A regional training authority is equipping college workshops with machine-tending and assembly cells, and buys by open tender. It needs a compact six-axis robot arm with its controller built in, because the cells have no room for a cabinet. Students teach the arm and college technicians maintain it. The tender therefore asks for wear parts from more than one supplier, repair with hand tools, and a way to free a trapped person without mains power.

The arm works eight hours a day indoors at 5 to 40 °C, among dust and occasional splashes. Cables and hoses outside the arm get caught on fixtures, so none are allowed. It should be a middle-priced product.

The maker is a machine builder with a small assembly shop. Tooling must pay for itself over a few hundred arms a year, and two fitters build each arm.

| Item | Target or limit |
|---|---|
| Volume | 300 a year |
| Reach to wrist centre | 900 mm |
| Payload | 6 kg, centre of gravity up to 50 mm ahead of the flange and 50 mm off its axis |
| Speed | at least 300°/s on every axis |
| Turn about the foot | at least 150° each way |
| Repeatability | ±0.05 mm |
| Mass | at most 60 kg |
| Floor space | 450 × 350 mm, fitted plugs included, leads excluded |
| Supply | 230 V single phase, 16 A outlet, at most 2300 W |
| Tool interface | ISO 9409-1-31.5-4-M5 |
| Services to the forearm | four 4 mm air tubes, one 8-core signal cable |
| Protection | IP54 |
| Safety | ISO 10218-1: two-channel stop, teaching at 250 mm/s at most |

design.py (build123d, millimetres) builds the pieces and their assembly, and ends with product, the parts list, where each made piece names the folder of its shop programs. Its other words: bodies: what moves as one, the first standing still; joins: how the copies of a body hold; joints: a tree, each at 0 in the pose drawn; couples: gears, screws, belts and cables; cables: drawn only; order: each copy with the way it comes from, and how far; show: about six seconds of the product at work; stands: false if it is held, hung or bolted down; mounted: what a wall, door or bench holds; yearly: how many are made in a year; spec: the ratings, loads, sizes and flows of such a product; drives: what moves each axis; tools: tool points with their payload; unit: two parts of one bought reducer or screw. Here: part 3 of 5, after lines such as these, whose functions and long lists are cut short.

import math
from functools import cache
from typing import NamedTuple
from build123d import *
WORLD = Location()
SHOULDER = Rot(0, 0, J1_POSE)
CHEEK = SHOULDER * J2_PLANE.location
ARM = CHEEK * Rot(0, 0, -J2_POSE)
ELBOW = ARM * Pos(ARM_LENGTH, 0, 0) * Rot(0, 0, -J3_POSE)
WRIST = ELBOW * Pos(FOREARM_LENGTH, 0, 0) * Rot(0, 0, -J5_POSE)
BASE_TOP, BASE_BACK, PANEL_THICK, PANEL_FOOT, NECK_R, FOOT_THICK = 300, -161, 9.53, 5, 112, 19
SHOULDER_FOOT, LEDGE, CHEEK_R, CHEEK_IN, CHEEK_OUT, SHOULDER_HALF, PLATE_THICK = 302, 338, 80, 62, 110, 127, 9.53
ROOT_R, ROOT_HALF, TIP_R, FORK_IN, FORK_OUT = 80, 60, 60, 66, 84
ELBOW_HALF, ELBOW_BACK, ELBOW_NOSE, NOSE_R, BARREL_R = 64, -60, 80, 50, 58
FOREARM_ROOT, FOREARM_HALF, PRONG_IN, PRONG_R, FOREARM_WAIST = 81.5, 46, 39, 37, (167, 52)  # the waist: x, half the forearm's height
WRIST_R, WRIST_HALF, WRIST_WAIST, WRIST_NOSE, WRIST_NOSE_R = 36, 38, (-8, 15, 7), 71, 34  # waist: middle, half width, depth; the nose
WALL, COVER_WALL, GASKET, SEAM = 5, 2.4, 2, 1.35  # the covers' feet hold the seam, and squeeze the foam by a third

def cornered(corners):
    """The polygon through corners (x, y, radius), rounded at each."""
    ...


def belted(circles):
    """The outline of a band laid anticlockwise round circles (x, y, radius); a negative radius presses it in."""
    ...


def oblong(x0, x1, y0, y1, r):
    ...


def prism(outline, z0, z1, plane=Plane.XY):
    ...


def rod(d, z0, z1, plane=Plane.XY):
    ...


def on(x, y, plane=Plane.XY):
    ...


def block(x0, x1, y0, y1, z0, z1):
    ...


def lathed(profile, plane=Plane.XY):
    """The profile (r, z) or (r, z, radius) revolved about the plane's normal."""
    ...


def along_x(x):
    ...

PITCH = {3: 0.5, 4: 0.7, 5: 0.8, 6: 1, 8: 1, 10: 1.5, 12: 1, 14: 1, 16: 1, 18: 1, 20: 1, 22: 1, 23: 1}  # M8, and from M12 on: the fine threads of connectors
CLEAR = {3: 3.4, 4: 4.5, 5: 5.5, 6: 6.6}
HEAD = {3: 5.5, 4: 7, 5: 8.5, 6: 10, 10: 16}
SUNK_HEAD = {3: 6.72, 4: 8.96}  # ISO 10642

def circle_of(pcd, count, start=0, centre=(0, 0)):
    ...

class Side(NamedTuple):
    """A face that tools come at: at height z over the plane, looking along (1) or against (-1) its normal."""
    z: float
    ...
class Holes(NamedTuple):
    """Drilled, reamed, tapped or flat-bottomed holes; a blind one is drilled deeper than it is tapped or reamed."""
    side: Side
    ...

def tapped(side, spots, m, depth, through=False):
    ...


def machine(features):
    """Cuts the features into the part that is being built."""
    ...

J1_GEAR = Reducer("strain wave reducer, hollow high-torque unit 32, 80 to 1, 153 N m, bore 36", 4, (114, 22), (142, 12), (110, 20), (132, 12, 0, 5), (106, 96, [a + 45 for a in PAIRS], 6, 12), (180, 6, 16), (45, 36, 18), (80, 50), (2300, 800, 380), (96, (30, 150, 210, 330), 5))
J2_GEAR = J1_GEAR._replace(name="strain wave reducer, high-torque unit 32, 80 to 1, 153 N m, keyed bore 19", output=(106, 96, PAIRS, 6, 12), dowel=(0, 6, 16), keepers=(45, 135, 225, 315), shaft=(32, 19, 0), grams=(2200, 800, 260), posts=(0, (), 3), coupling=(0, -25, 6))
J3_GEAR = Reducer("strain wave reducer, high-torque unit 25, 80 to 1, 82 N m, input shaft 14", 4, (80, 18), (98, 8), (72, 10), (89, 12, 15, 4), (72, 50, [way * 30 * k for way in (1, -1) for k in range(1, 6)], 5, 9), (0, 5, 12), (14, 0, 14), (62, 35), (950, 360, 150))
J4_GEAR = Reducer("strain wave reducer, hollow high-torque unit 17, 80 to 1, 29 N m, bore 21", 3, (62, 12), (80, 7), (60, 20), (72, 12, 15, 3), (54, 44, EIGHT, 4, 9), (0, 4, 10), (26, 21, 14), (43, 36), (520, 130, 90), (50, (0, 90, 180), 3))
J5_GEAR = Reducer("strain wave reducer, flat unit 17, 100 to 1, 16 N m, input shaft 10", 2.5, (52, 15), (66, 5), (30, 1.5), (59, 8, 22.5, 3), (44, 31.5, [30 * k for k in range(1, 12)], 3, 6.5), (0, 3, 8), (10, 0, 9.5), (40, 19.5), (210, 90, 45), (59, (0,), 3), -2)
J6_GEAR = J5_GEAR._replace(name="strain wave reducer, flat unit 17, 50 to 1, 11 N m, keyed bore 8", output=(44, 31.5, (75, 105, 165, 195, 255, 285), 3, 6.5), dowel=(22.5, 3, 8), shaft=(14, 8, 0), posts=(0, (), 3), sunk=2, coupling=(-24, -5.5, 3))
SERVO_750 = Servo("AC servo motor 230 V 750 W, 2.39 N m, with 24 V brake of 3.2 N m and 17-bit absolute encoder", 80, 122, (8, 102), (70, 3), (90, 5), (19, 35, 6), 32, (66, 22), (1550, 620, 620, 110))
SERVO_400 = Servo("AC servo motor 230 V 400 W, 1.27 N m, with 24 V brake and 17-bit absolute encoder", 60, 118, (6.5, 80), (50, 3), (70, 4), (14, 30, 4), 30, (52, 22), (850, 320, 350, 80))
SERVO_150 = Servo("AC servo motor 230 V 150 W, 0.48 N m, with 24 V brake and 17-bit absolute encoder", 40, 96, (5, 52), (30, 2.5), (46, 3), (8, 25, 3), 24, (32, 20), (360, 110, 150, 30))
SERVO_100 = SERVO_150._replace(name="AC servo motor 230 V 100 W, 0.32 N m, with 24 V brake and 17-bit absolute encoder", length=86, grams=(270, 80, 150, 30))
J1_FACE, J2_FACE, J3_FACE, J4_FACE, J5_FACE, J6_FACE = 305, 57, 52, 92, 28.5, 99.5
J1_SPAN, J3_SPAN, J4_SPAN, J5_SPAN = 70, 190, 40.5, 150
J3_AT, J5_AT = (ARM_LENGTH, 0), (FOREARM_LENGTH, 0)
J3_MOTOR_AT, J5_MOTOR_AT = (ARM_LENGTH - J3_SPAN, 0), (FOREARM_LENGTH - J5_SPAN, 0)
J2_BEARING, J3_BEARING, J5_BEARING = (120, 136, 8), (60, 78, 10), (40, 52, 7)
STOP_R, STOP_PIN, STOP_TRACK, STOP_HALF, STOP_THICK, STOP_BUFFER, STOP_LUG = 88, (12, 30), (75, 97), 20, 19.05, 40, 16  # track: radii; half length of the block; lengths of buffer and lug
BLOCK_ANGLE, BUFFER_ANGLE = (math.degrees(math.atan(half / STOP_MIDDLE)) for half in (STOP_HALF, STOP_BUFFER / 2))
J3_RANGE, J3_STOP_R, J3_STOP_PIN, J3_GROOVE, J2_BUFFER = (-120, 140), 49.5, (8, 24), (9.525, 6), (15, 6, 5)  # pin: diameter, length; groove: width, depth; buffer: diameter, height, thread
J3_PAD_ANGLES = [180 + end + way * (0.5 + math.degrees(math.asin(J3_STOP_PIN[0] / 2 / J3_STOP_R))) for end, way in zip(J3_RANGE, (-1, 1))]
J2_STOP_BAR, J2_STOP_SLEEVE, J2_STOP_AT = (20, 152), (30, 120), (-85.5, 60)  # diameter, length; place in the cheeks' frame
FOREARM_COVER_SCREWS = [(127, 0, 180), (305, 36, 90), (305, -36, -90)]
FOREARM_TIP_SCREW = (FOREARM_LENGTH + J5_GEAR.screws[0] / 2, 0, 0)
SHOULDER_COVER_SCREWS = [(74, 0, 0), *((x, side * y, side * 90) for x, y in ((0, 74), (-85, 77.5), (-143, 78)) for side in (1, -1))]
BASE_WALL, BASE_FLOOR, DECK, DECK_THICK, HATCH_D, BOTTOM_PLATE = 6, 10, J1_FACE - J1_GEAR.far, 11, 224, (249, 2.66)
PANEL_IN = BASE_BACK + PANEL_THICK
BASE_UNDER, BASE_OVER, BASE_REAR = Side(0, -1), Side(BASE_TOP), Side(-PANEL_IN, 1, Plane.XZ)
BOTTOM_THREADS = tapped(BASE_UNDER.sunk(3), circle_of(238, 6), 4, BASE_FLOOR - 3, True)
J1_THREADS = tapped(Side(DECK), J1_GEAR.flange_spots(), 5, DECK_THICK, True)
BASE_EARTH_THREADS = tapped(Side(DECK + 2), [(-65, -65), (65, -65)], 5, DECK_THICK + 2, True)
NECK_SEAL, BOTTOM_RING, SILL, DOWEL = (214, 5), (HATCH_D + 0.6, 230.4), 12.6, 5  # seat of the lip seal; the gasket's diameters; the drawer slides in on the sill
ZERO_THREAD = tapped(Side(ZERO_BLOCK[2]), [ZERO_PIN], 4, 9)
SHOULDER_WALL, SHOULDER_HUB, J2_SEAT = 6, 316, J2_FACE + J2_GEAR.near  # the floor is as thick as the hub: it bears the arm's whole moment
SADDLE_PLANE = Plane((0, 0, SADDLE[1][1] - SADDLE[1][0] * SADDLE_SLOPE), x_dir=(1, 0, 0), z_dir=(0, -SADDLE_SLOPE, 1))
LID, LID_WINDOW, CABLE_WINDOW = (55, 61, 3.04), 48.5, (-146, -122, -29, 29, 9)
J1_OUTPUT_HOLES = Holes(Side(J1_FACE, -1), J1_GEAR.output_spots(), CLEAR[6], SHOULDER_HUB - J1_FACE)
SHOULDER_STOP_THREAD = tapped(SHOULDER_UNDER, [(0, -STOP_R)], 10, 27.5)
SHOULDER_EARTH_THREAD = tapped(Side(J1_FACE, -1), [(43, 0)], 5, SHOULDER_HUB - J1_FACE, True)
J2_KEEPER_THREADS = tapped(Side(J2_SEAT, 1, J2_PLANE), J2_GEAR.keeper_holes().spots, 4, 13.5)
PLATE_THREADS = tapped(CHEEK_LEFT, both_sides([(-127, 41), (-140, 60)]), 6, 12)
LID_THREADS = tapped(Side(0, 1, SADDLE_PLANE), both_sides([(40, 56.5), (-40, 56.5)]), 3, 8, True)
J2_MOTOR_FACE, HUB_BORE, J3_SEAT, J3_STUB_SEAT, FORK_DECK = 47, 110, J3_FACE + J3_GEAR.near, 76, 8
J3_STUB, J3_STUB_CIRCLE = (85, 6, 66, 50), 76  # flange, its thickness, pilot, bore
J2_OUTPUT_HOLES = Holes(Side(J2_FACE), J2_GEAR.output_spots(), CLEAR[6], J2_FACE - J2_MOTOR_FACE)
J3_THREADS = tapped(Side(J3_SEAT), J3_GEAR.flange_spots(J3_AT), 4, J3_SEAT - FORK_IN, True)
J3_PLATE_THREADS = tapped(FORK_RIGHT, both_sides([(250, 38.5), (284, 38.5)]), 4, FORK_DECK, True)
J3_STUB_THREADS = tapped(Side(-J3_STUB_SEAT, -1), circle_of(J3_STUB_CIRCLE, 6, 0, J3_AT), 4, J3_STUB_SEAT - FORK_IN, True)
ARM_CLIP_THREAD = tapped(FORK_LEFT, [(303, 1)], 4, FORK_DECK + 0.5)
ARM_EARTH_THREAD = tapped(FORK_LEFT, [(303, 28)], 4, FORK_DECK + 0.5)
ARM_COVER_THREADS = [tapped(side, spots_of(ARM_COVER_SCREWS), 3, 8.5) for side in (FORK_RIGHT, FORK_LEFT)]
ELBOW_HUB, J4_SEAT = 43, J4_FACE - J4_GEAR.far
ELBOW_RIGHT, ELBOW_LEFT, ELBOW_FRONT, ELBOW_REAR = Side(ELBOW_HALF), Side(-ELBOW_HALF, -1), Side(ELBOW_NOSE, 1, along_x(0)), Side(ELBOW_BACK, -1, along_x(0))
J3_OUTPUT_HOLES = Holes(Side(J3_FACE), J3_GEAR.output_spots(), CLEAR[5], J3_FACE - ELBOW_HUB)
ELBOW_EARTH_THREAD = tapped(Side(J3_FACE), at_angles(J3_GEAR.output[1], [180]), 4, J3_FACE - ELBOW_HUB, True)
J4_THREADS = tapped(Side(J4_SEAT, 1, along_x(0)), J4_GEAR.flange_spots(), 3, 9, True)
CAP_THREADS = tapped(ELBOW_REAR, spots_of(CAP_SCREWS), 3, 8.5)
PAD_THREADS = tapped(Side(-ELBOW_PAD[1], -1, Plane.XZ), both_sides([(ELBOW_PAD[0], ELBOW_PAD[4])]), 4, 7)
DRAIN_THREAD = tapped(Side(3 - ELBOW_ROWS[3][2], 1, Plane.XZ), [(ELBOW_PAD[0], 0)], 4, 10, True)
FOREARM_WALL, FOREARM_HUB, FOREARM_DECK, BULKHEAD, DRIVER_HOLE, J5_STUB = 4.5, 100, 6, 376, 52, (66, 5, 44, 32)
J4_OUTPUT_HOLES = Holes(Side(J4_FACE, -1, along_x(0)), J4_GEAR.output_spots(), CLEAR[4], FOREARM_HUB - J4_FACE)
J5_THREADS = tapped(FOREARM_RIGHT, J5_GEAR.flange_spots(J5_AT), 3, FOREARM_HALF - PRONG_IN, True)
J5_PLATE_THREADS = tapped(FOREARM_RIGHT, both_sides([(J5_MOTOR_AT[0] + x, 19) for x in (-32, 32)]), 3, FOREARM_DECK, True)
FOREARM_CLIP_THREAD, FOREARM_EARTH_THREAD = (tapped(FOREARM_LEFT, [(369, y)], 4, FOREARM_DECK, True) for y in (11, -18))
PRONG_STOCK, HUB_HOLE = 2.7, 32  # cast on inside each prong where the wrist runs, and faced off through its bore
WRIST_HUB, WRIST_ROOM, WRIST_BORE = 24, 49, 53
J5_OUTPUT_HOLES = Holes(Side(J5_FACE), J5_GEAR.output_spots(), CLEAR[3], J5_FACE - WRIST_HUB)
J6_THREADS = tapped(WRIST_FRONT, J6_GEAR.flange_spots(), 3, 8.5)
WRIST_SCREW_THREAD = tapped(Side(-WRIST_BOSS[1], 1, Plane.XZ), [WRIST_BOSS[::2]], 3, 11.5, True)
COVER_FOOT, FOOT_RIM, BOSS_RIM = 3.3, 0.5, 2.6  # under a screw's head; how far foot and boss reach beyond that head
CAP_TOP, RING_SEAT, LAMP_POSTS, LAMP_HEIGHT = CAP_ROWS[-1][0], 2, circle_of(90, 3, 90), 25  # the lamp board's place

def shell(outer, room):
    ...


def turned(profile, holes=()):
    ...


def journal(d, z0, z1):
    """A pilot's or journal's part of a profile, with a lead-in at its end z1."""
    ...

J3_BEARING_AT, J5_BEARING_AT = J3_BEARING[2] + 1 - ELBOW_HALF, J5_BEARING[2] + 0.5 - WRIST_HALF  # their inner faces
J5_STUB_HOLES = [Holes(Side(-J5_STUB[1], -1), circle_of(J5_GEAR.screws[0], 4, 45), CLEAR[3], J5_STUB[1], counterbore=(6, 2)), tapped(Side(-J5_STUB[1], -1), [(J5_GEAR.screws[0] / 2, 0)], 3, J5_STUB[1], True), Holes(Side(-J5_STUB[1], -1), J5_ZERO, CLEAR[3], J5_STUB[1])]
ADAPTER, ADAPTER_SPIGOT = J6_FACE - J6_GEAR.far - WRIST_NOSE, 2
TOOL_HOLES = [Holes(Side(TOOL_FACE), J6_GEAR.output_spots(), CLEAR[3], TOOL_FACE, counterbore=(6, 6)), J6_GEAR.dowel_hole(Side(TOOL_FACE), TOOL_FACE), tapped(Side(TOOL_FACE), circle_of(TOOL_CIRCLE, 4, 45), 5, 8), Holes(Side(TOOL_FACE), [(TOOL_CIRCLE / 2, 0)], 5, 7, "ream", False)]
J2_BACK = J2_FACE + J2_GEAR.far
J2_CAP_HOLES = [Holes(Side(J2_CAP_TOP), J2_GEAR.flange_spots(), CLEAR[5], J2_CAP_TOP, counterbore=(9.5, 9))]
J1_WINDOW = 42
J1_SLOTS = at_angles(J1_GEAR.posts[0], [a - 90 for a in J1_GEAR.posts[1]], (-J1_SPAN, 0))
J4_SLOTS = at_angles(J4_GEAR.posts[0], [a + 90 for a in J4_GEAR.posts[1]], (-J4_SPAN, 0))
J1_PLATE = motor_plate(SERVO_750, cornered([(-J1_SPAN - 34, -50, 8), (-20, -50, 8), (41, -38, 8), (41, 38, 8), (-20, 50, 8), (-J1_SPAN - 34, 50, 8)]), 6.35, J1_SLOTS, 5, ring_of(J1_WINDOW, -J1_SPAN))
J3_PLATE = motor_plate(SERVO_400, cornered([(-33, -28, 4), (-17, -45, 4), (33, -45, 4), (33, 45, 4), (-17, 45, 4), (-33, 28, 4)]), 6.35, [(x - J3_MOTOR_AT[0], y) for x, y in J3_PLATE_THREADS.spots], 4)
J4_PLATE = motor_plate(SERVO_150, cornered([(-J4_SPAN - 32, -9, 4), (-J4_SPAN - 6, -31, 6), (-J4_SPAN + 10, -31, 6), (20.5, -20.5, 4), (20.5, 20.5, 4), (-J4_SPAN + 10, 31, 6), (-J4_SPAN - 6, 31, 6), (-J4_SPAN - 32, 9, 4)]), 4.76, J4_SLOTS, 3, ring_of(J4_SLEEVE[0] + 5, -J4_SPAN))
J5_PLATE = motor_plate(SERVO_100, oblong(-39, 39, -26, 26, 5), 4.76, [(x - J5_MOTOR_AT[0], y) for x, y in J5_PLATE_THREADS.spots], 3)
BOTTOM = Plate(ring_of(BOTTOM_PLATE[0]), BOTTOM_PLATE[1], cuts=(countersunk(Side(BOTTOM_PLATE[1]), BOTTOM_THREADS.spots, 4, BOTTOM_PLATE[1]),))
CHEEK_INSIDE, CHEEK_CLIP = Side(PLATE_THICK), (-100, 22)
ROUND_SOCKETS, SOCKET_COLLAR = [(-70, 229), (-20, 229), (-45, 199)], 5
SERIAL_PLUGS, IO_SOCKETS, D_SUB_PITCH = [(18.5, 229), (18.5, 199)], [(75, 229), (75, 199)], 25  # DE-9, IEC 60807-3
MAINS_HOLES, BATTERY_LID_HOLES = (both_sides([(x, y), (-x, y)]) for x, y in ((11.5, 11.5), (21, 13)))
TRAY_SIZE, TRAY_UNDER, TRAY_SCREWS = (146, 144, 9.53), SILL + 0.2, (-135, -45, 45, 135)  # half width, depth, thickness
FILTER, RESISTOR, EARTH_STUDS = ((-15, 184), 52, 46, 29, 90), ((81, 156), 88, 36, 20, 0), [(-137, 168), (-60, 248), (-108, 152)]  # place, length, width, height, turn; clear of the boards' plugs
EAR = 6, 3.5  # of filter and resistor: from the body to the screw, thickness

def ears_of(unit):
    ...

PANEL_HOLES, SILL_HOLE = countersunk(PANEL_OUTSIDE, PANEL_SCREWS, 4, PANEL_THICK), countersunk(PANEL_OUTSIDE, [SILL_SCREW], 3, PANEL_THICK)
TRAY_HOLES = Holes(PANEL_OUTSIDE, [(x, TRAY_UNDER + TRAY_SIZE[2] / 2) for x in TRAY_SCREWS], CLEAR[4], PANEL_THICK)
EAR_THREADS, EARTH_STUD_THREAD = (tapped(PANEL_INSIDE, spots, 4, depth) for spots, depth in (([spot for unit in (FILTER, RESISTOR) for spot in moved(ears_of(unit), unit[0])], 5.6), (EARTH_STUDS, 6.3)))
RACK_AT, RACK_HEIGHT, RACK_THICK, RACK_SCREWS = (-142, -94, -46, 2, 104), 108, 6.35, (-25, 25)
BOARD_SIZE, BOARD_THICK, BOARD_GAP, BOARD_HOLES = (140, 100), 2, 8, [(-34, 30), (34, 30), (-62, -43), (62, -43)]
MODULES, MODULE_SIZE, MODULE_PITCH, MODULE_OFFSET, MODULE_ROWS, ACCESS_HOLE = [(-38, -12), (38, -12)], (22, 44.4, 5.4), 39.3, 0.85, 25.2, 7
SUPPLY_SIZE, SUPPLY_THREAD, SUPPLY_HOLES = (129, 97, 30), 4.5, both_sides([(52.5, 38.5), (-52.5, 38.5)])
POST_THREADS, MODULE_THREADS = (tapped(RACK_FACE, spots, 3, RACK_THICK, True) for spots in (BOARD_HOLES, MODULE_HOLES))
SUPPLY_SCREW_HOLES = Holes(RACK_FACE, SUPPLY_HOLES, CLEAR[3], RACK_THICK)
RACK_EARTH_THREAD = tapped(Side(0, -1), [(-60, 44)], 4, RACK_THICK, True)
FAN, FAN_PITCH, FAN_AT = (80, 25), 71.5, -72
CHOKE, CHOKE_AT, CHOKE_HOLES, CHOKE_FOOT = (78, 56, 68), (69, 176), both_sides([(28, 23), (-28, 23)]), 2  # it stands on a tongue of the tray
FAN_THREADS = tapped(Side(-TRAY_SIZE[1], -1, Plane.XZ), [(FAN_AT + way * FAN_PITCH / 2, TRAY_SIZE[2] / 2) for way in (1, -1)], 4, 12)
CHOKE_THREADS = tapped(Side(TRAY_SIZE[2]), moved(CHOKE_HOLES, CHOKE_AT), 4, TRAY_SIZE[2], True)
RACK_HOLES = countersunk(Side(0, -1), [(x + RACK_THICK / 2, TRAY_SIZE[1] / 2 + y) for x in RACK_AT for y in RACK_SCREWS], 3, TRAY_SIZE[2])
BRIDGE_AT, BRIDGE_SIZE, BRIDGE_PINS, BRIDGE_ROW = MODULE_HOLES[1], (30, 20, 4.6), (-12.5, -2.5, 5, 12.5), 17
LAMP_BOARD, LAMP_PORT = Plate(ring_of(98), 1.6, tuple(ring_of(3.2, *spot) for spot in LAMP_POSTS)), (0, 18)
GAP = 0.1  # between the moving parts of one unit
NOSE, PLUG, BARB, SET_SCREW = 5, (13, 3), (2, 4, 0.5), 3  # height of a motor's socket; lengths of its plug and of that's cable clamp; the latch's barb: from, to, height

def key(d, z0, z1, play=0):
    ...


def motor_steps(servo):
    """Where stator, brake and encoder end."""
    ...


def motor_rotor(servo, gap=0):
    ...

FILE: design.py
def make_encoder(servo):
    with BuildPart() as part:
        add(rod(servo.encoder[0], *motor_steps(servo)[1:]))
        for socket, (a, b) in zip(servo.sockets(), servo.noses()):
            barb = prism(cornered([(b / 2, BARB[0], 0), (b / 2 + BARB[2], BARB[0], 0), (b / 2, BARB[1], 0)]), -1, 1, Plane.YZ)
            add([socket * prism(nose_outline(a, b), -1.5, NOSE), socket * barb])
        add(motor_rotor(servo, GAP), mode=Mode.SUBTRACT)
    return part.part


def nose_outline(a, b, grow=0):
    """Two rounded corners key the plug."""
    x, y = a / 2 + grow, b / 2 + grow
    return cornered([(-x, -y, 2), (x, -y, 2), (x, y, 0), (-x, y, 0)])


@cache
def make_motor_plug(nose, lead, angled):
    (a, b), (length, clamp) = nose, PLUG
    with BuildPart() as part:
        add([prism(oblong(-a / 2 - 1, a / 2 + 1, -b / 2 - 1, b / 2 + 1, 0.5), 0.3, length), rod(lead + 2, -clamp, 0, lead_of(nose, angled))])
        add(prism(nose_outline(a, b, GAP / 2), 0, NOSE), mode=Mode.SUBTRACT)
        add([block(-2.2, 2.2, b / 2 - 0.3, b / 2 + 0.05, NOSE, 11), *(block(way * 1.9, way * 2.2, b / 2, b, 0, 11) for way in (1, -1)), block(-1.1, 1.1, 0, b, BARB[0] - GAP, BARB[1] + GAP)], mode=Mode.SUBTRACT)  # frees the latch
    return part.part


def lead_of(nose, angled):
    """Where the lead leaves a plug's clamp."""
    return Plane((nose[0] / 2 + 1 + PLUG[1], 0, PLUG[0] - 4.5), z_dir=(1, 0, 0)) if angled else Plane.XY.offset(sum(PLUG))


class Belting(NamedTuple):
    """An HTD belt from the reducer's pulley, at the origin, to the motor's, at x = span."""
    pitch: int
    width: int
    span: float
    teeth: tuple  # at the reducer, at the motor
    bores: tuple
    grams: tuple  # the two pulleys, the belt

    def radius(self, k):
        return self.teeth[k] * self.pitch / math.tau

    @property
    def count(self):
        return round(2 * self.span / self.pitch + sum(self.teeth) / 2)

    @property
    def land(self):
        return {3: 0.38, 5: 0.57}[self.pitch]

    @property
    def half(self):
        return self.width / 2 + 1.5

    def turn(self):
        """The motor's pulley stands half a tooth on where the belt's count is odd."""
        return Rot(0, 0, self.count % 2 * 180 / self.teeth[1])

    def screw_thread(self, k):
        outside = self.radius(k) - self.land
        return tapped(Side(-outside, -1, Plane.XZ), [(0, 0)], SET_SCREW, outside - self.bores[k] / 2, True)


J1_BELT = Belting(5, 15, J1_SPAN, (36, 36), (J1_GEAR.shaft[0], SERVO_750.shaft[0]), (40, 100, 16))
J3_BELT = Belting(5, 15, J3_SPAN, (24, 24), (J3_GEAR.shaft[0], SERVO_400.shaft[0]), (42, 42, 25))
J4_BELT = Belting(3, 9, J4_SPAN, (40, 40), (J4_GEAR.shaft[0], SERVO_150.shaft[0]), (17, 33, 4))
J5_BELT = Belting(3, 6, J5_SPAN, (24, 30), (J5_GEAR.shaft[0], SERVO_100.shaft[0]), (7, 13, 5))


def make_pulley(belt, k):
    """The motor's pulley guides the belt by two flanges; the reducer's has none, so that the belt slides on."""
    outside, face = belt.radius(k) - belt.land, belt.half - k
    with BuildPart() as part:
        with BuildSketch():
            Circle(outside)
            with PolarLocations(outside - 0.125 * belt.pitch, belt.teeth[k]):
                Circle(0.31 * belt.pitch, mode=Mode.SUBTRACT)
        extrude(amount=face, both=True)
        if k:
            add([rod(2 * outside + belt.pitch, way * face, way * belt.half) for way in (1, -1)])
        add([rod(belt.bores[k], -belt.half, belt.half), key(belt.bores[k], -belt.half, belt.half, 0.01), rod(SET_SCREW, 0, outside + 1, Plane.XZ.reverse())], mode=Mode.SUBTRACT)
    return part.part


def make_belt(belt):
    def band(offset):
        return belted([(0, 0, belt.radius(0) + offset), (belt.span, 0, belt.radius(1) + offset)])
    land = belt.land - 0.04
    pitch_line, tooth = band(0), ((-0.3, 0), (-0.15, 0.36), (0.15, 0.36), (0.3, 0))  # along and inward, in pitches
    start = pitch_line.param_at_point((-belt.radius(0), 0))
    steps = [((start + (k + along) / belt.count) % 1, land + inward * belt.pitch) for k in range(belt.count) for along, inward in tooth]
    with BuildPart() as part:
        extrude(Face(band(0.23 * belt.pitch), [Wire.make_polygon([pitch_line @ step + Vector(0, 0, 1).cross(pitch_line % step) * depth for step, depth in steps])]), belt.width / 2, both=True)
    return part.part


def make_bearing_ring(bearing, outer):
    d, big, width = bearing
    middle, ball, way = (d + big) / 4, (big - d) / 8, 1 if outer else -1
    r, lip = bearing[outer] / 2, middle + way * 0.6 * ball
    with BuildPart() as part:
        add(lathed([(lip, 0), (r, 0, 0.3), (r, width, 0.3), (lip, width)]))
        with Locations((0, 0, width / 2)):
            Torus(middle, ball + GAP / 2 * outer, mode=Mode.SUBTRACT if outer else Mode.ADD)  # the row of balls
    return part.part


# ---------------------------------------------------------------- bought fasteners and fittings
POST_FLATS, POST_STUD = {3: 5.5, 4: 7, 5: 8}, {3: 6, 4: 8, 5: 8}
CLIP_BAND, CHEEK_LOOP, ARM_LOOP, FOREARM_LOOP = 1.4, (29, 22), (23, 19), (10, 11)  # a P-clip's loop: bore, and how far from its screw; the forearm's only guides
TONGUE, TERMINAL_END = 0.8, (18, 0, 2.5)  # of a ring terminal: its thickness, and where the wire leaves
UNION_END, SOCKET_END, D_SUB_END, MAINS_END, BUTTON_END, HOLDER_END, OUTLET_END = 17, 16, 12, 18, 24, 43, 10  # how far each reaches in
CELL, CELL_SPRING = (14.5, 25.2), (0.6, 10, 4.5, 6, 17)  # IEC 14250; wire, diameter, turns, fitted and FREE length: it presses with 4 N, and with the cap off it lifts the cell 6 out of the panel
# The holder's screw cap lies under the lid. Its disc meets the cell's plus and seats on a ring, whose strip runs down the wall to one lug; the spring stands on the other lug's rivet
HOLDER_BORE, CONTACT, CONTACT_D, CELL_CAP = 15, 0.5, 16.6, (18, 0.7, 4)  # the contacts' thickness and diameter; the cap's thread, depth under the panel's face and thickness
CELL_TOP = -CELL_CAP[1] - CELL_CAP[2] - CONTACT
SPRING_SEAT = CELL_TOP - CELL[1] - CELL_SPRING[3]
HOLDER_FLOOR, CELL_LUGS = SPRING_SEAT - CONTACT, (-(HOLDER_BORE + CONTACT) / 2, 0)  # plus, minus
J1_BUSH, J4_BUSH = (J1_WINDOW, 27.5, J1_PLATE.thick), (HUB_HOLE, 16.4, 5.5)  # hole, bore, length


def hexagon(flats, z0, z1):
    return prism(Wire.make_polygon(circle_of(flats / math.cos(math.pi / 6), 6, 30)), z0, z1)

@cache
def make_screw(standard, m, length):
    r, tip = m / 2, 0.6 * PITCH.get(m, 1)
    head = {"ISO4762": lambda: [(r, 0), (HEAD[m] / 2, 0), (HEAD[m] / 2, 0.9 * m), (0.45 * HEAD[m], m)],
            "ISO7380": lambda: [(r, 0), (0.95 * m, 0), (0.95 * m, 0.12 * m), (0.75 * m, 0.4 * m), (0.45 * m, 0.55 * m)],
            "ISO10642": lambda: [(r, r - SUNK_HEAD[m] / 2), (SUNK_HEAD[m] / 2, 0)],
            "EARTH": lambda: [(r, 0), (m + 0.2, 0), (m + 0.2, TONGUE), (HEAD[m] / 2, TONGUE), (HEAD[m] / 2, TONGUE + 0.9 * m), (0.45 * HEAD[m], TONGUE + m)],
            "ISO4026": lambda: [(r, 0)],
            "TAPPING": lambda: [(r, 0), (2.75, 0), (2.75, 1.4), (1.8, 2.4)]}[standard]()
    top, flats = head[-1][1], {"ISO4762": 0.8, "EARTH": 0.8, "ISO4026": 0.5}.get(standard, 0.63) * m
    with BuildPart() as part:
        add(lathed([(0, -length), (r - tip, -length), (r, tip - length), *head, (0, top)]))
        with BuildSketch(Plane.XY.offset(top)):
            RegularPolygon(flats / 2, 6, major_radius=False)
        extrude(amount=-0.45 * m, mode=Mode.SUBTRACT)
    return part.part


@cache
def make_dowel(d, length):
    r, end = d / 2, d / 10
    return turned([(0, 0), (r - end, 0), (r, end), (r, length - end), (r - end, length), (0, length)])


def make_j3_stop_pin():
    """Its outer end, at z = 0, has the thread by which it is drawn."""
    with BuildPart() as part:
        add(make_dowel(*J3_STOP_PIN))
        machine([tapped(Side(0, -1), [(0, 0)], 5, 8)])
    return part.part


def make_j1_buffer():
    """Its ends are cut to meet the block and the lug."""
    (inner, outer), lean = STOP_TRACK, math.tan(math.radians(BUFFER_ANGLE))
    with BuildPart() as part:
        with BuildSketch():
            Polygon((-inner * lean, inner), (inner * lean, inner), (outer * lean, outer), (-outer * lean, outer), align=None)
        extrude(amount=STOP_THICK)
    return part.part


def make_j2_buffer():
    d, height, m = J2_BUFFER
    return turned([(0, -8), (m / 2, -8), (m / 2, 0), (d / 2, 0), (d / 2, height, 2), (0, height)])


def make_j2_stop_sleeve():
    """It covers the J2 stop bar between the cheeks."""
    bore, (d, length) = J2_STOP_BAR[0], J2_STOP_SLEEVE
    return turned([(bore / 2, 0), (d / 2, 0), (d / 2, length), (bore / 2, length)])


def make_j3_pad():
    width, depth = J3_GROOVE
    with BuildPart() as part:
        Cylinder(width / 2, depth, 180, align=(Align.CENTER, Align.MIN, Align.MIN))
    return part.part


def make_neck_seal():
    """z = 0 is the top of the neck; the lip presses on the shoulder's milled foot."""
    r, depth, lip = NECK_SEAL[0] / 2 + 0.1, NECK_SEAL[1], SHOULDER_FOOT - BASE_TOP + 0.3
    return turned([(r, -depth), (r, 0), (r - 3, 0), (r - 6.5, lip), (r - 7.5, lip), (r - 5, -1), (r - 5, -depth)])


def make_bush(bush):
    """Split, and larger than its hole, so that it closes on the bundle; z = 0 lies under its collar."""
    hole, bore, length = bush
    with BuildPart() as part:
        add(lathed([(bore / 2, 2, 1), (hole / 2 + 2, 2), (hole / 2 + 2, 0), *journal(hole + 0.8, 0, -length), (bore / 2, -length, 1)]))
        add(block(0, hole, -0.25, 0.25, -length, 2), mode=Mode.SUBTRACT)
    return part.part


@cache
def make_post(m, length):
    with BuildPart() as part:
        add([hexagon(POST_FLATS[m], 0, length), rod(m, -POST_STUD[m], 0)])
        add(rod(m, length - post_depth(m, length), length), mode=Mode.SUBTRACT)
    return part.part


def post_depth(m, length):
    return min(2 * m, length - 1.5)


def make_clip(loop):
    """The cables run along x."""
    bore, reach = loop
    axis = Plane((0, -reach, bore / 2 + CLIP_BAND), z_dir=(1, 0, 0))
    with BuildPart() as part:
        add([rod(bore + 2 * CLIP_BAND, -5, 5, axis), prism(cornered([(-5, -reach + 1, 0), (5, -reach + 1, 0), (5, 5, 4), (-5, 5, 4)]), 0, 2 * CLIP_BAND)])
        add([rod(bore, -6, 6, axis), rod(CLEAR[4], -1, 2 * CLIP_BAND + 1)], mode=Mode.SUBTRACT)
    return part.part


def make_blanking_plug():
    """It is 1.6 larger than the cast hole, and its barb springs out behind the bulkhead, at z = 0."""
    r = DRIVER_HOLE / 2 + 0.8
    return turned([(0, -3), (r - 1.5, -3), (r + 0.7, -0.8), (r + 0.7, -0.1), (r, -0.1), (r, 7, 1), (r - 4, 7), (r - 4, 0), (0, 0)])


def make_air_union():
    with BuildPart() as part:
        add([hexagon(14, 0, 4), lathed([(0, -UNION_END), (4, -UNION_END), (4, -9), (6, -9), (6, 0), (5.5, 4), (5.5, 7), (4.5, 7), (4.5, 9), (0, 9)])])
        add([rod(4, -3, 10), rod(2.5, -UNION_END, 0), rod(4, -UNION_END, -5)], mode=Mode.SUBTRACT)
    return part.part


def make_air_outlet():
    return turned([(1.25, -OUTLET_END), (1.6, -OUTLET_END), (1.6, -5), (2.5, -5), (2.5, 0), (4, 0), (4, 7), (3.4, 7), (3.4, 8.5), (2, 8.5), (2, 0.5), (1.25, 0.5)])


def make_user_socket():
    return turned([(0, -OUTLET_END), (2.7, -OUTLET_END), (2.7, -5), (4, -5), (4, 0), (5, 0), (5, 2), (4, 2), (4, 8), (3, 8), (3, 2), (0, 2)])


def make_round_socket():
    with BuildPart() as part:
        add([hexagon(17, 0, SOCKET_COLLAR), rod(14, -9, 0), rod(10, -SOCKET_END, -9)])
        add(rod(12, 0.3, SOCKET_COLLAR) - rod(8.2, 0, 3), mode=Mode.SUBTRACT)
    return part.part


def make_socket_cap():
    return turned([(0, SOCKET_COLLAR), (4.3, SOCKET_COLLAR), (4.3, 1), (6, 1), (6, SOCKET_COLLAR), (9.3, SOCKET_COLLAR), (9.3, SOCKET_COLLAR + 2.5, 1), (0, SOCKET_COLLAR + 2.5)])


def make_d_sub(pins):
    def shell(inset):
        return cornered([(inset - 7.4, inset - 4.2, 2.4 - inset), (7.4 - inset, inset - 4.2, 2.4 - inset), (8.9 - inset, 4.2 - inset, 2.4 - inset), (inset - 8.9, 4.2 - inset, 2.4 - inset)])
    contacts = [on(2.77 * (k - (count - 1) / 2), y) for count, y in ((5, 1.42), (4, -1.42)) for k in range(count)]
    with BuildPart() as part:
        add([prism(oblong(-15.4, 15.4, -6.25, 6.25, 1.5), 0, 1), prism(shell(0), 1, 7), prism(shell(0), -D_SUB_END, 0)])
        add([rod(3.2, -1, 2, on(way * D_SUB_PITCH / 2, 0)) for way in (1, -1)], mode=Mode.SUBTRACT)
        if pins:
            add(prism(shell(0.5), 1.5, 8), mode=Mode.SUBTRACT)
        add([rod(1, 1.5, 6.5 if pins else 8, contact) for contact in contacts], mode=Mode.ADD if pins else Mode.SUBTRACT)
    return part.part


def make_mains_socket():
    with BuildPart() as part:
        add([prism(oblong(-15, 15, -15, 15, 3), 0, 2.5), lathed([(0, -MAINS_END), (9, -MAINS_END), (9, 0), (11, 0), (11, 12), (9, 12), (9, 3), (0, 3)])])
        add([rod(2.4, 3, 10, on(*spot)) for spot in circle_of(10, 4, 45)])
        machine([Holes(Side(2.5), MAINS_HOLES, CLEAR[3], 2.5)])
    return part.part


def make_pendant_socket():
    return turned([(0, -MAINS_END), (7, -MAINS_END), (7, -9), (10, -9), (10, 0), (13, 0), (13, 2), (11.5, 2), (11.5, 11), (0, 11)])


def make_bridging_plug():
    with BuildPart() as part:
        add(lathed([(0, 11), (11.5, 11), (11.5, 3), (13, 3), (13, 17, 1.5), (4, 17), (4, 23, 1), (0, 23)]))
        add(rod(3.5, 0, 37.5, Plane((0, 0, 20), z_dir=(-7, -37, 0))))  # its tab
    return part.part


def make_button_body():
    return turned([(0, -BUTTON_END), (6.5, -BUTTON_END), (6.5, -9), (8, -9), (8, 0), (9.5, 0), (9.5, 2, 0.8), (5.1, 2), (5.1, -3), (0, -3)])


def make_button():
    return turned([(0, -1), (5, -1), (5, 2.3, 0.3), (0, 2.3)])


def make_battery_holder():
    back, ledge = HOLDER_FLOOR - 2, CELL_TOP - CONTACT
    with BuildPart() as part:
        add(lathed([(0, back), (10, back), (10, -9), (11, -9), (11, 0), (CELL_CAP[0] / 2, 0), (CELL_CAP[0] / 2, ledge), (HOLDER_BORE / 2, ledge), (HOLDER_BORE / 2, HOLDER_FLOOR), (0, HOLDER_FLOOR)]))
        add([make_plus_contact(), make_minus_contact()], mode=Mode.SUBTRACT)
    return part.part


def make_plus_contact():
    x = CELL_LUGS[0]
    with BuildPart() as part:
        add([rod(CONTACT_D, CELL_TOP - CONTACT, CELL_TOP), block(x - CONTACT / 2, x + CONTACT / 2, -1.4, 1.4, -HOLDER_END, CELL_TOP)])
        add(rod(HOLDER_BORE - 0.2, CELL_TOP - CONTACT, CELL_TOP), mode=Mode.SUBTRACT)
    return part.part


def make_minus_contact():
    """A rivet, whose pilot holds the spring's last turn."""
    r, pilot = CELL_SPRING[1] / 2 + 0.5, CELL_SPRING[1] / 2 - CELL_SPRING[0]
    return turned([(0, -HOLDER_END), (1.25, -HOLDER_END), (1.25, HOLDER_FLOOR), (r, HOLDER_FLOOR), (r, SPRING_SEAT), (pilot, SPRING_SEAT), (pilot, SPRING_SEAT + 1.2), (pilot - 0.5, SPRING_SEAT + 2), (0, SPRING_SEAT + 2)])


def make_battery_cap():
    m, under, thick = CELL_CAP
    with BuildPart() as part:
        add(rod(m, -under - thick, -under))
        add(block(-6, 6, -1, 1, -under - 2, 0), mode=Mode.SUBTRACT)  # for a coin
    return part.part


def make_cap_contact():
    return turned([(0, CELL_TOP), (CONTACT_D / 2, CELL_TOP), (CONTACT_D / 2, CELL_TOP + CONTACT), (0, CELL_TOP + CONTACT)])


def make_battery():
    """z = 0 is the pip of its plus pole."""
    return turned([(0, -CELL[1]), (CELL[0] / 2, -CELL[1], 0.5), (CELL[0] / 2, -1, 0.5), (2.2, -1), (2.2, 0), (0, 0)])


def make_battery_spring():
    thick, d, turns, fitted, _ = CELL_SPRING
    with BuildPart() as part:
        with BuildLine():
            coil = Helix((fitted - thick) / turns, fitted - thick, (d - thick) / 2, (0, 0, SPRING_SEAT + thick / 2))
        with BuildSketch(Plane(coil @ 0, z_dir=coil % 0)):
            Circle(thick / 2)
        sweep(is_frenet=True)
    return part.part


def make_earth_screw():
    return turned([(0, -8), (1.6, -8), (2, -7.6), (2, 0), (7.5, 0), (7.5, 3.5, 0.5), (0, 3.5)])


def make_ring_terminal(m):
    length, _, height = TERMINAL_END
    with BuildPart() as part:
        add([rod(HEAD[m] + 1.5, 0, TONGUE), block(0, 9, -2, 2, 0, TONGUE), rod(4.9, 7.8, length, Plane((0, 0, height), z_dir=(1, 0, 0)))])
        Hole((m + 0.3) / 2)
    return part.part


def eared(unit, grooves=0):
    _, length, width, height, turn = unit
    with BuildPart() as part:
        add([prism(oblong(-length / 2, length / 2, -width / 2, width / 2, 2), 0, height), prism(oblong(-length / 2 - EAR[0] - 5, length / 2 + EAR[0] + 5, -7, 7, 3), 0, EAR[1])], rotation=(0, 0, turn))
        if grooves:
            with Locations((0, 0, height)), GridLocations(1, width / (grooves + 1), 1, grooves):
                Box(length + 1, 2.4, 6, mode=Mode.SUBTRACT)
        machine([Holes(Side(EAR[1]), ears_of(unit), CLEAR[4], EAR[1])])
    return part.part


def make_mains_filter():
    return eared(FILTER)


def make_braking_resistor():
    return eared(RESISTOR, 6)


def make_line_choke():
    length, width, height = CHOKE
    with BuildPart() as part:
        add([block(-length / 2, length / 2, -13, 13, CHOKE_FOOT, height), prism(oblong(-length / 2 + 5, length / 2 - 5, -width / 2, width / 2, 3), 0, CHOKE_FOOT)])  # core, foot
        add(prism(oblong(-23, 23, -25, 25, 10), 16, height - 13))  # winding
        machine([Holes(Side(CHOKE_FOOT), CHOKE_HOLES, CLEAR[4], CHOKE_FOOT)])
    return part.part


def make_fan():
    """Frame, hub and blades as one piece"""
    side, thick = FAN
    with BuildPart() as part:
        with BuildSketch():
            RectangleRounded(side, side, 4)
            Circle(side / 2 - 2, mode=Mode.SUBTRACT)
            with GridLocations(FAN_PITCH, FAN_PITCH, 2, 2):
                Circle(CLEAR[4] / 2, mode=Mode.SUBTRACT)
            Circle(16)
        extrude(amount=thick)
        with PolarLocations(0, 2, angular_range=180):  # struts
            Box(side - 2, 3, 3, align=(Align.CENTER, Align.CENTER, Align.MIN))
        with Locations((0, 0, 14)), PolarLocations(25, 7):
            Box(21, 20, 1.2, rotation=(40, 0, 0))
    return part.part


def make_supply():
    length, width, height = SUPPLY_SIZE
    with BuildPart() as part:
        add([block(-length / 2, length / 2 - 17, -width / 2, width / 2, 0, height), block(0, length / 2, -width / 2, width / 2, 0, SUPPLY_THREAD + 1), block(0, length / 2 - 2, -34, 34, 0, 17)])
        with Locations((length / 2 - 9, 0, 18)), GridLocations(1, 9.5, 1, 7):  # terminal screws
            Cylinder(3.3, 2.5)
        with Locations((-8.5, 0, height)), GridLocations(1, 9, 1, 9):  # vents
            Box(90, 4, 2, mode=Mode.SUBTRACT)
        add([rod(3, 0, SUPPLY_THREAD, on(*spot)) for spot in SUPPLY_HOLES], mode=Mode.SUBTRACT)
    return part.part


def make_power_module():
    """It lies on the heat plate, and its two rows of pins stand up to the board; the signal pins are on its +x side."""
    width, length, height = MODULE_SIZE
    with BuildPart() as part:
        add(block(-width / 2, width / 2, -length / 2, length / 2, 0, height))
        for way in (1, -1):
            add([block(way * width / 2, way * MODULE_ROWS / 2, -21, 21, 2.5, 3), block(way * (MODULE_ROWS - 0.5) / 2, way * (MODULE_ROWS + 0.5) / 2, -21, 21, 2.5, BOARD_GAP)])
            add(prism(belted([(MODULE_OFFSET, way * y / 2, CLEAR[3] / 2) for y in (MODULE_PITCH, length)]), 0, height), mode=Mode.SUBTRACT)
    return part.part


def make_rectifier():
    width, length, height = BRIDGE_SIZE
    with BuildPart() as part:
        add(block(-width / 2, width / 2, -7, length - 7, 0, height))
        for x in BRIDGE_PINS:
            add([block(x - 0.5, x + 0.5, length - 7, BRIDGE_ROW, 2.5, 3.2), block(x - 0.5, x + 0.5, BRIDGE_ROW - 0.35, BRIDGE_ROW + 0.35, 2.5, BOARD_GAP + BOARD_THICK + 1)])
        Hole(3.2 / 2)
    return part.part


# ---------------------------------------------------------------- where the units sit
FLIP, HALF_TURN = Rot(180, 0, 0), Rot(0, 0, 180)
J1_POST, J4_POST, CLIP_POST, JACK_POST = 25, 15, 10, 5
ARM_TIP, FOREARM_TIP = ARM * Pos(*J3_AT), ELBOW * Pos(*J5_AT)
J1_CASE, J1_OUTPUT = WORLD * Pos(0, 0, J1_FACE), SHOULDER * Pos(0, 0, J1_FACE)
J2_CASE, J2_OUTPUT = CHEEK * Pos(0, 0, J2_FACE) * FLIP, ARM * Pos(0, 0, J2_FACE) * FLIP
J3_CASE, J3_OUTPUT = ARM_TIP * Pos(0, 0, J3_FACE) * FLIP, ELBOW * Pos(0, 0, J3_FACE) * FLIP
J4_CASE = ELBOW * along_x(J4_FACE).location
J5_CASE, J5_OUTPUT = FOREARM_TIP * Pos(0, 0, J5_FACE) * FLIP, WRIST * Pos(0, 0, J5_FACE) * FLIP
J6_CASE = WRIST * along_x(J6_FACE).location
J1_INPUT, J3_INPUT, J4_INPUT, J5_INPUT = J1_CASE * Rot(0, 0, 90), J3_CASE * HALF_TURN, J4_CASE * Rot(0, 0, -90), J5_CASE * HALF_TURN  # x toward the motor
J1_PULLEY, J4_PULLEY = (shaft * Pos(0, 0, -gear.length - 0.5 - belt.half) for shaft, gear, belt in ((J1_INPUT, J1_GEAR, J1_BELT), (J4_INPUT, J4_GEAR, J4_BELT)))
J3_PULLEY, J5_PULLEY = (shaft * Pos(0, 0, -gear.length - 0.5 - belt.half) * FLIP for shaft, gear, belt in ((J3_INPUT, J3_GEAR, J3_BELT), (J5_INPUT, J5_GEAR, J5_BELT)))
J1_PINION, J3_PINION, J4_PINION, J5_PINION = (pulley * Pos(belt.span, 0, 0) * belt.turn() for pulley, belt in ((J1_PULLEY, J1_BELT), (J3_PULLEY, J3_BELT), (J4_PULLEY, J4_BELT), (J5_PULLEY, J5_BELT)))
J1_MOTOR = J1_INPUT * Pos(J1_SPAN, 0, -J1_GEAR.length - J1_POST - J1_PLATE.thick)
J2_MOTOR = ARM * Pos(0, 0, J2_MOTOR_FACE)
J3_MOTOR = ARM * Pos(*J3_MOTOR_AT, FORK_OUT) * HALF_TURN
J4_MOUNT = J4_INPUT * Pos(J4_SPAN, 0, -J4_GEAR.length - J4_POST - J4_PLATE.thick)
J4_MOTOR = J4_MOUNT * HALF_TURN
J5_MOTOR = ELBOW * Pos(*J5_MOTOR_AT, FOREARM_HALF) * HALF_TURN
J6_MOTOR = WRIST * along_x(WRIST_NOSE - ADAPTER_SPIGOT).location
ENCODERS = {"J1": J1_MOTOR * HALF_TURN, "J2": J2_MOTOR * Rot(0, 0, -90), "J3": J3_MOTOR, "J4": J4_MOTOR, "J5": J5_MOTOR, "J6": J6_MOTOR}
SERVOS = {"J1": SERVO_750, "J2": SERVO_750, "J3": SERVO_400, "J4": SERVO_150, "J5": SERVO_100, "J6": SERVO_100}
PLUGS = {j: [frame * socket for socket in SERVOS[j].sockets()] for j, frame in ENCODERS.items()}
LEADS = {"J1": (6.5, 3.5), "J2": (6.5, 3.5), "J3": (5.5, 3.5), "J4": (4.2, 3.5), "J5": (4.2, 3.5), "J6": (4.2, 3.5)}  # diameters of each motor's power lead and encoder lead
J1_BUSH_AT, J4_BUSH_AT = J1_MOTOR * Pos(-J1_SPAN, 0) * FLIP, ELBOW * along_x(FOREARM_HUB).location
STOP_AT = Pos(0, 0, DECK + 2)
J3_PADS = [ELBOW * Rot(0, 0, angle) * Pos(J3_STOP_R, 0, -ELBOW_HALF) * Rot(0, 0, turn) for angle, turn in zip(J3_PAD_ANGLES, (180, 0))]
J2_SUPPORT, J3_SUPPORT, J5_SUPPORT = Pos(0, 0, -CHEEK_IN - J2_BEARING[2]), Pos(0, 0, J3_BEARING_AT - J3_BEARING[2]), Pos(0, 0, J5_BEARING_AT - J5_BEARING[2])
J3_STUB_AT, J5_STUB_AT = ARM_TIP * Pos(0, 0, -J3_STUB_SEAT), FOREARM_TIP * Pos(0, 0, -FOREARM_HALF)
CHEEK_PLATE_AT = CHEEK * Pos(0, 0, -CHEEK_IN - PLATE_THICK)
CHEEK_CLIP_FOOT = CHEEK_PLATE_AT * Pos(*CHEEK_CLIP) * FLIP * HALF_TURN
CHEEK_CLIP_AT = CHEEK_CLIP_FOOT * Pos(0, 0, CLIP_POST)
ARM_CLIP_AT, FOREARM_CLIP_AT = ARM_CLIP_THREAD.places(ARM)[0] * HALF_TURN, FOREARM_CLIP_THREAD.places(ELBOW)[0] * HALF_TURN
BASE_STUDS = [Pos(*at, DECK - DECK_THICK) * Rot(0, 0, turn) * FLIP for at, turn in zip(BASE_EARTH_THREADS.spots, (-90, 180))]
SHOULDER_STUD = SHOULDER * Pos(*SHOULDER_EARTH_THREAD.spots[0], SHOULDER_HUB) * HALF_TURN
ARM_STUD, FOREARM_STUD = ARM_EARTH_THREAD.places(ARM)[0] * HALF_TURN, FOREARM_EARTH_THREAD.places(ELBOW)[0] * HALF_TURN
ELBOW_STUD = ELBOW * Pos(*ELBOW_EARTH_THREAD.spots[0], ELBOW_HUB) * FLIP
RIGHT_FORK, LEFT_FORK, RIGHT_PRONG, LEFT_PRONG = ARM * Pos(0, 0, FORK_OUT), ARM * Pos(0, 0, -FORK_OUT) * FLIP, ELBOW * Pos(0, 0, FOREARM_HALF), ELBOW * Pos(0, 0, -FOREARM_HALF) * FLIP
CAP_RIM, SHOULDER_RIM, OVER_SEAM = ELBOW * ELBOW_REAR.frame().location, CHEEK_PLATE_AT * FLIP, Pos(0, 0, SEAM)
CAP_AT = CAP_RIM * OVER_SEAM
RING_AT, LAMP_AT = CAP_AT * Pos(0, 0, CAP_TOP - RING_SEAT), CAP_AT * Pos(0, 0, LAMP_HEIGHT - LAMP_BOARD.thick)
BOTTOM_AT = Pos(0, 0, 3) * FLIP
PANEL = BASE_REAR.frame().location
PANEL_FACE = PANEL * Pos(0, 0, PANEL_THICK)
FILTER_AT, RESISTOR_AT = (PANEL * Pos(*at) * FLIP for at in (FILTER[0], RESISTOR[0]))
PANEL_STUDS = [PANEL * Pos(*at) * FLIP * Rot(0, 0, turn) for at, turn in zip(EARTH_STUDS, (90, 0, 0))]
TRAY_AT = Pos(0, PANEL_IN, TRAY_UNDER)
RACKS = [TRAY_AT * Plane((x, TRAY_SIZE[1] / 2, TRAY_SIZE[2] + RACK_HEIGHT / 2), x_dir=(0, 1, 0), z_dir=(1, 0, 0)).location for x in RACK_AT]
*DRIVES_AT, POWER_AT, CONTROL_AT = BOARDS_AT = [rack * Pos(0, 0, RACK_THICK + BOARD_GAP) for rack in RACKS]
SUPPLY_AT = RACKS[-1] * FLIP
RACK_STUDS = [RACK_EARTH_THREAD.places(rack)[0] * Rot(0, 0, -90) for rack in RACKS[:4]]
CHOKE_PLACE = TRAY_AT * Pos(*CHOKE_AT, TRAY_SIZE[2])
FAN_PLACE = TRAY_AT * FAN_THREADS.side.frame(FAN_AT, (TRAY_SIZE[2] + FAN_PITCH) / 2).location
LID_AT = SHOULDER * SADDLE_PLANE.location


def spread(frame, spots, z=0):
    return [frame * Pos(x, y, z) for x, y, *_ in spots]


def motor_plug(j, k):
    return PLUGS[j][k] * make_motor_plug(SERVOS[j].noses()[k], LEADS[j][k], SERVOS[j].side > 40)


def output_dowel(output, gear):
    return gear.dowel_seat().places(output, -gear.dowel[2] / 2)[0] * make_dowel(*gear.dowel[1:])


def in_pulley(pulley, belt, k):
    return [pulley * Plane((0, belt.bores[k] / 2 - 0.01 + SET_SCREW, 0), z_dir=(0, 1, 0)).location]


def on_shaft(case, gear):
    mouth, floor, m = gear.coupling
    way = 1 if floor > mouth else -1
    return [case * Side(floor + way * m, way).frame().location]


class Screws(NamedTuple):
    standard: str
    m: float
    length: float
    body: str
    places: list


# Cap screws are of class 12.9, and all that go into metal are set with medium thread locker; earth screws are locked by their toothed washers instead, and board posts go in dry
CAP_HEAD, BUTTON_HEAD, SUNK, GRUB, EARTHING = "ISO4762", "ISO7380", "ISO10642", "ISO4026", "EARTH"
SCREWS = {
    "J1 flange screw": Screws(CAP_HEAD, 5, 20, "base", J1_THREADS.places(WORLD, J1_GEAR.flange[1])),
    "J1 output screw": Screws(CAP_HEAD, 6, 20, "shoulder", spread(SHOULDER, J1_OUTPUT_HOLES.spots, SHOULDER_HUB)),
    "J1 motor screw": Screws(CAP_HEAD, 5, 14, "base", SERVO_750.flange_holes().places(J1_MOTOR)),
    "J1 plate screw": Screws(CAP_HEAD, 5, 12, "base", spread(J1_MOTOR * FLIP, J1_SLOTS)),
    "J1 pulley screw": Screws(GRUB, SET_SCREW, 3, "J1 input", in_pulley(J1_PULLEY, J1_BELT, 0)),
    "J1 pinion screw": Screws(GRUB, SET_SCREW, 3, "J1 rotor", in_pulley(J1_PINION, J1_BELT, 1)),
    "J1 stop screw": Screws(CAP_HEAD, 10, 25, "shoulder", SHOULDER_STOP_THREAD.places(SHOULDER)),
    "Base earth screw": Screws(EARTHING, 5, 10, "base", [stud * Pos(0, 0, TONGUE) for stud in BASE_STUDS]),
    "Shoulder earth screw": Screws(EARTHING, 5, 10, "shoulder", [SHOULDER_STUD * Pos(0, 0, TONGUE)]),
    "Arm earth screw": Screws(EARTHING, 4, 8, "upper arm", [ARM_STUD * Pos(0, 0, TONGUE)]),
    "Elbow earth screw": Screws(EARTHING, 4, 8, "elbow", [ELBOW_STUD * Pos(0, 0, TONGUE)]),
    "Forearm earth screw": Screws(EARTHING, 4, 8, "forearm", [FOREARM_STUD * Pos(0, 0, TONGUE)]),
    "Plate earth screw": Screws(EARTHING, 4, 6, "base", [stud * Pos(0, 0, TONGUE) for stud in RACK_STUDS]),
    "Zero hole screw": Screws(BUTTON_HEAD, 4, 8, "base", ZERO_THREAD.places(WORLD)),
    "Lid screw": Screws(SUNK, 3, 8, "shoulder", LID_THREADS.places(SHOULDER, LID[2])),
    "J2 flange screw": Screws(CAP_HEAD, 4, 20, "shoulder", J2_KEEPER_THREADS.places(SHOULDER, J2_GEAR.flange[1] - J2_GEAR.keeper_holes().counterbore[1])),
    "J2 cap screw": Screws(CAP_HEAD, 5, 45, "shoulder", J2_CAP_HOLES[0].places(CHEEK * Pos(0, 0, J2_BACK), -J2_CAP_HOLES[0].counterbore[1])),
    "J2 output screw": Screws(CAP_HEAD, 6, 20, "upper arm", spread(J2_MOTOR * FLIP, J2_OUTPUT_HOLES.spots)),
    "J2 motor screw": Screws(CAP_HEAD, 5, 16, "upper arm", SERVO_750.flange_holes().places(J2_MOTOR)),
    "J2 shaft screw": Screws(CAP_HEAD, 6, 16, "J2 rotor", on_shaft(J2_OUTPUT, J2_GEAR)),
    "Cheek plate screw": Screws(CAP_HEAD, 6, 20, "shoulder", PLATE_THREADS.places(SHOULDER, PLATE_THICK)),
    "Cheek clip screw": Screws(CAP_HEAD, 4, 8, "shoulder", [CHEEK_CLIP_AT * Pos(0, 0, 2 * CLIP_BAND)]),
    "Shoulder cover screw": Screws(CAP_HEAD, 4, 12, "shoulder", spread(SHOULDER_RIM, SHOULDER_COVER_SCREWS, SEAM + COVER_FOOT)),

    "J3 flange screw": Screws(CAP_HEAD, 4, 16, "upper arm", J3_THREADS.places(ARM, J3_GEAR.flange[1])),
    "J3 output screw": Screws(CAP_HEAD, 5, 16, "elbow", spread(ELBOW * FLIP, J3_OUTPUT_HOLES.spots, -ELBOW_HUB)),
    "J3 stub screw": Screws(CAP_HEAD, 4, 16, "upper arm", J3_STUB_THREADS.places(ARM, J3_STUB[1])),
    "J3 motor screw": Screws(CAP_HEAD, 4, 12, "upper arm", SERVO_400.flange_holes().places(J3_MOTOR)),
    "J3 plate screw": Screws(CAP_HEAD, 4, 14, "upper arm", J3_PLATE_THREADS.places(ARM, J3_PLATE.thick)),
    "J3 pulley screw": Screws(GRUB, SET_SCREW, 3, "J3 input", in_pulley(J3_PULLEY, J3_BELT, 0)),
    "J3 pinion screw": Screws(GRUB, SET_SCREW, 3, "J3 rotor", in_pulley(J3_PINION, J3_BELT, 1)),
    "Arm clip screw": Screws(CAP_HEAD, 4, 10, "upper arm", ARM_CLIP_THREAD.places(ARM, 2 * CLIP_BAND)),
    "Right arm cover screw": Screws(CAP_HEAD, 3, 10, "upper arm", ARM_COVER_THREADS[0].places(ARM, SEAM + COVER_FOOT)),
    "Left arm cover screw": Screws(CAP_HEAD, 3, 10, "upper arm", ARM_COVER_THREADS[1].places(ARM, SEAM + COVER_FOOT)),
    "J4 flange screw": Screws(CAP_HEAD, 3, 16, "elbow", J4_THREADS.places(ELBOW, J4_GEAR.flange[1])),
    "J4 output screw": Screws(CAP_HEAD, 4, 16, "forearm", spread(ELBOW * along_x(FOREARM_HUB).location, J4_OUTPUT_HOLES.spots)),
    "J4 motor screw": Screws(CAP_HEAD, 3, 10, "elbow", SERVO_150.flange_holes().places(J4_MOTOR)),
    "J4 plate screw": Screws(CAP_HEAD, 3, 10, "elbow", spread(J4_MOUNT * FLIP, J4_SLOTS)),
    "J4 pulley screw": Screws(GRUB, SET_SCREW, 3, "J4 input", in_pulley(J4_PULLEY, J4_BELT, 0)),
    "J4 pinion screw": Screws(GRUB, SET_SCREW, 3, "J4 rotor", in_pulley(J4_PINION, J4_BELT, 1)),
    "Pad screw": Screws(BUTTON_HEAD, 4, 6, "elbow", PAD_THREADS.places(ELBOW)),
    "Drain screw": Screws(BUTTON_HEAD, 4, 6, "elbow", DRAIN_THREAD.places(ELBOW)),
    "Lamp board screw": Screws("TAPPING", 2.9, 9.5, "elbow", spread(LAMP_AT * FLIP * HALF_TURN, LAMP_POSTS)),
    "Elbow cap screw": Screws(CAP_HEAD, 3, 10, "elbow", CAP_THREADS.places(ELBOW, SEAM + COVER_FOOT)),
    "J5 flange screw": Screws(CAP_HEAD, 3, 10, "forearm", J5_THREADS.places(ELBOW, J5_GEAR.flange[1] + J5_GEAR.sunk)),
    "J5 output screw": Screws(CAP_HEAD, 3, 10, "wrist", spread(WRIST * FLIP, [(x, -y) for x, y in J5_OUTPUT_HOLES.spots], -WRIST_HUB)),
    "J5 stub screw": Screws(CAP_HEAD, 3, 10, "forearm", J5_STUB_HOLES[0].places(J5_STUB_AT, -J5_STUB_HOLES[0].counterbore[1])),
    "J5 motor screw": Screws(CAP_HEAD, 3, 10, "forearm", SERVO_100.flange_holes().places(J5_MOTOR)),
    "J5 plate screw": Screws(CAP_HEAD, 3, 10, "forearm", J5_PLATE_THREADS.places(ELBOW, J5_PLATE.thick)),
    "J5 pulley screw": Screws(GRUB, SET_SCREW, 3, "J5 input", in_pulley(J5_PULLEY, J5_BELT, 0)),
    "J5 pinion screw": Screws(GRUB, SET_SCREW, 3, "J5 rotor", in_pulley(J5_PINION, J5_BELT, 1)),
    "Forearm clip screw": Screws(BUTTON_HEAD, 4, 8, "forearm", FOREARM_CLIP_THREAD.places(ELBOW, 2 * CLIP_BAND)),
    "Right forearm cover screw": Screws(CAP_HEAD, 3, 10, "forearm", spread(RIGHT_PRONG, FOREARM_COVER_SCREWS, SEAM + COVER_FOOT)),
    "Left forearm cover screw": Screws(CAP_HEAD, 3, 10, "forearm", spread(LEFT_PRONG, FOREARM_COVER_SCREWS, SEAM + COVER_FOOT)),
    "Right tip screw": Screws(CAP_HEAD, 3, 8, "forearm", spread(RIGHT_PRONG, [FOREARM_TIP_SCREW], J5_GEAR.flange[1] + COVER_FOOT)),
    "Left tip screw": Screws(CAP_HEAD, 3, 8, "forearm", spread(LEFT_PRONG, [FOREARM_TIP_SCREW], J5_STUB[1] + COVER_FOOT)),
    "J6 flange screw": Screws(CAP_HEAD, 3, 16, "wrist", J6_THREADS.places(WRIST, ADAPTER + J6_GEAR.flange[1] - J6_GEAR.sunk)),
    "Wrist screw": Screws(BUTTON_HEAD, 3, 6, "wrist", WRIST_SCREW_THREAD.places(WRIST)),
    "J6 motor screw": Screws(CAP_HEAD, 3, 10, "wrist", SERVO_100.flange_holes().places(J6_MOTOR)),
    "J6 shaft screw": Screws(BUTTON_HEAD, 3, 8, "J6 rotor", on_shaft(J6_CASE, J6_GEAR)),
    "Tool flange screw": Screws(CAP_HEAD, 3, 12, "flange", TOOL_HOLES[0].places(J6_CASE, -TOOL_HOLES[0].counterbore[1])),
    "Bottom plate screw": Screws(SUNK, 4, 10, "base", BOTTOM_THREADS.places(WORLD, BOTTOM.thick)),
    "Panel screw": Screws(SUNK, 4, 16, "base", PANEL_HOLES.places(PANEL)),
    "Sill screw": Screws(SUNK, 3, 16, "base", SILL_HOLE.places(PANEL)),
    "Tray screw": Screws(BUTTON_HEAD, 4, 20, "base", TRAY_HOLES.places(PANEL)),
    "Heat plate screw": Screws(SUNK, 3, 20, "base", RACK_HOLES.places(TRAY_AT)),
    "Board screw": Screws(CAP_HEAD, 3, 6, "base", [place for board in BOARDS_AT for place in spread(board, BOARD_HOLES, BOARD_THICK)]),
    "Module screw": Screws(CAP_HEAD, 3, 10, "base", [place for rack in RACKS[:3] for place in MODULE_THREADS.places(rack, MODULE_SIZE[2])]),
    "Rectifier screw": Screws(CAP_HEAD, 3, 10, "base", spread(RACKS[3], [BRIDGE_AT], RACK_THICK + BRIDGE_SIZE[2])),
    "Supply screw": Screws(CAP_HEAD, 3, 10, "base", SUPPLY_SCREW_HOLES.places(RACKS[4])),
    "Choke screw": Screws(CAP_HEAD, 4, 10, "base", CHOKE_THREADS.places(TRAY_AT, CHOKE_FOOT)),
    "Fan screw": Screws(CAP_HEAD, 4, 35, "base", FAN_THREADS.places(TRAY_AT, FAN[1])),
    "Filter screw": Screws(CAP_HEAD, 4, 8, "base", EAR_THREADS.places(PANEL, EAR[1])),
    "Earth stud screw": Screws(EARTHING, 4, 6, "base", EARTH_STUD_THREAD.places(PANEL, TONGUE)),
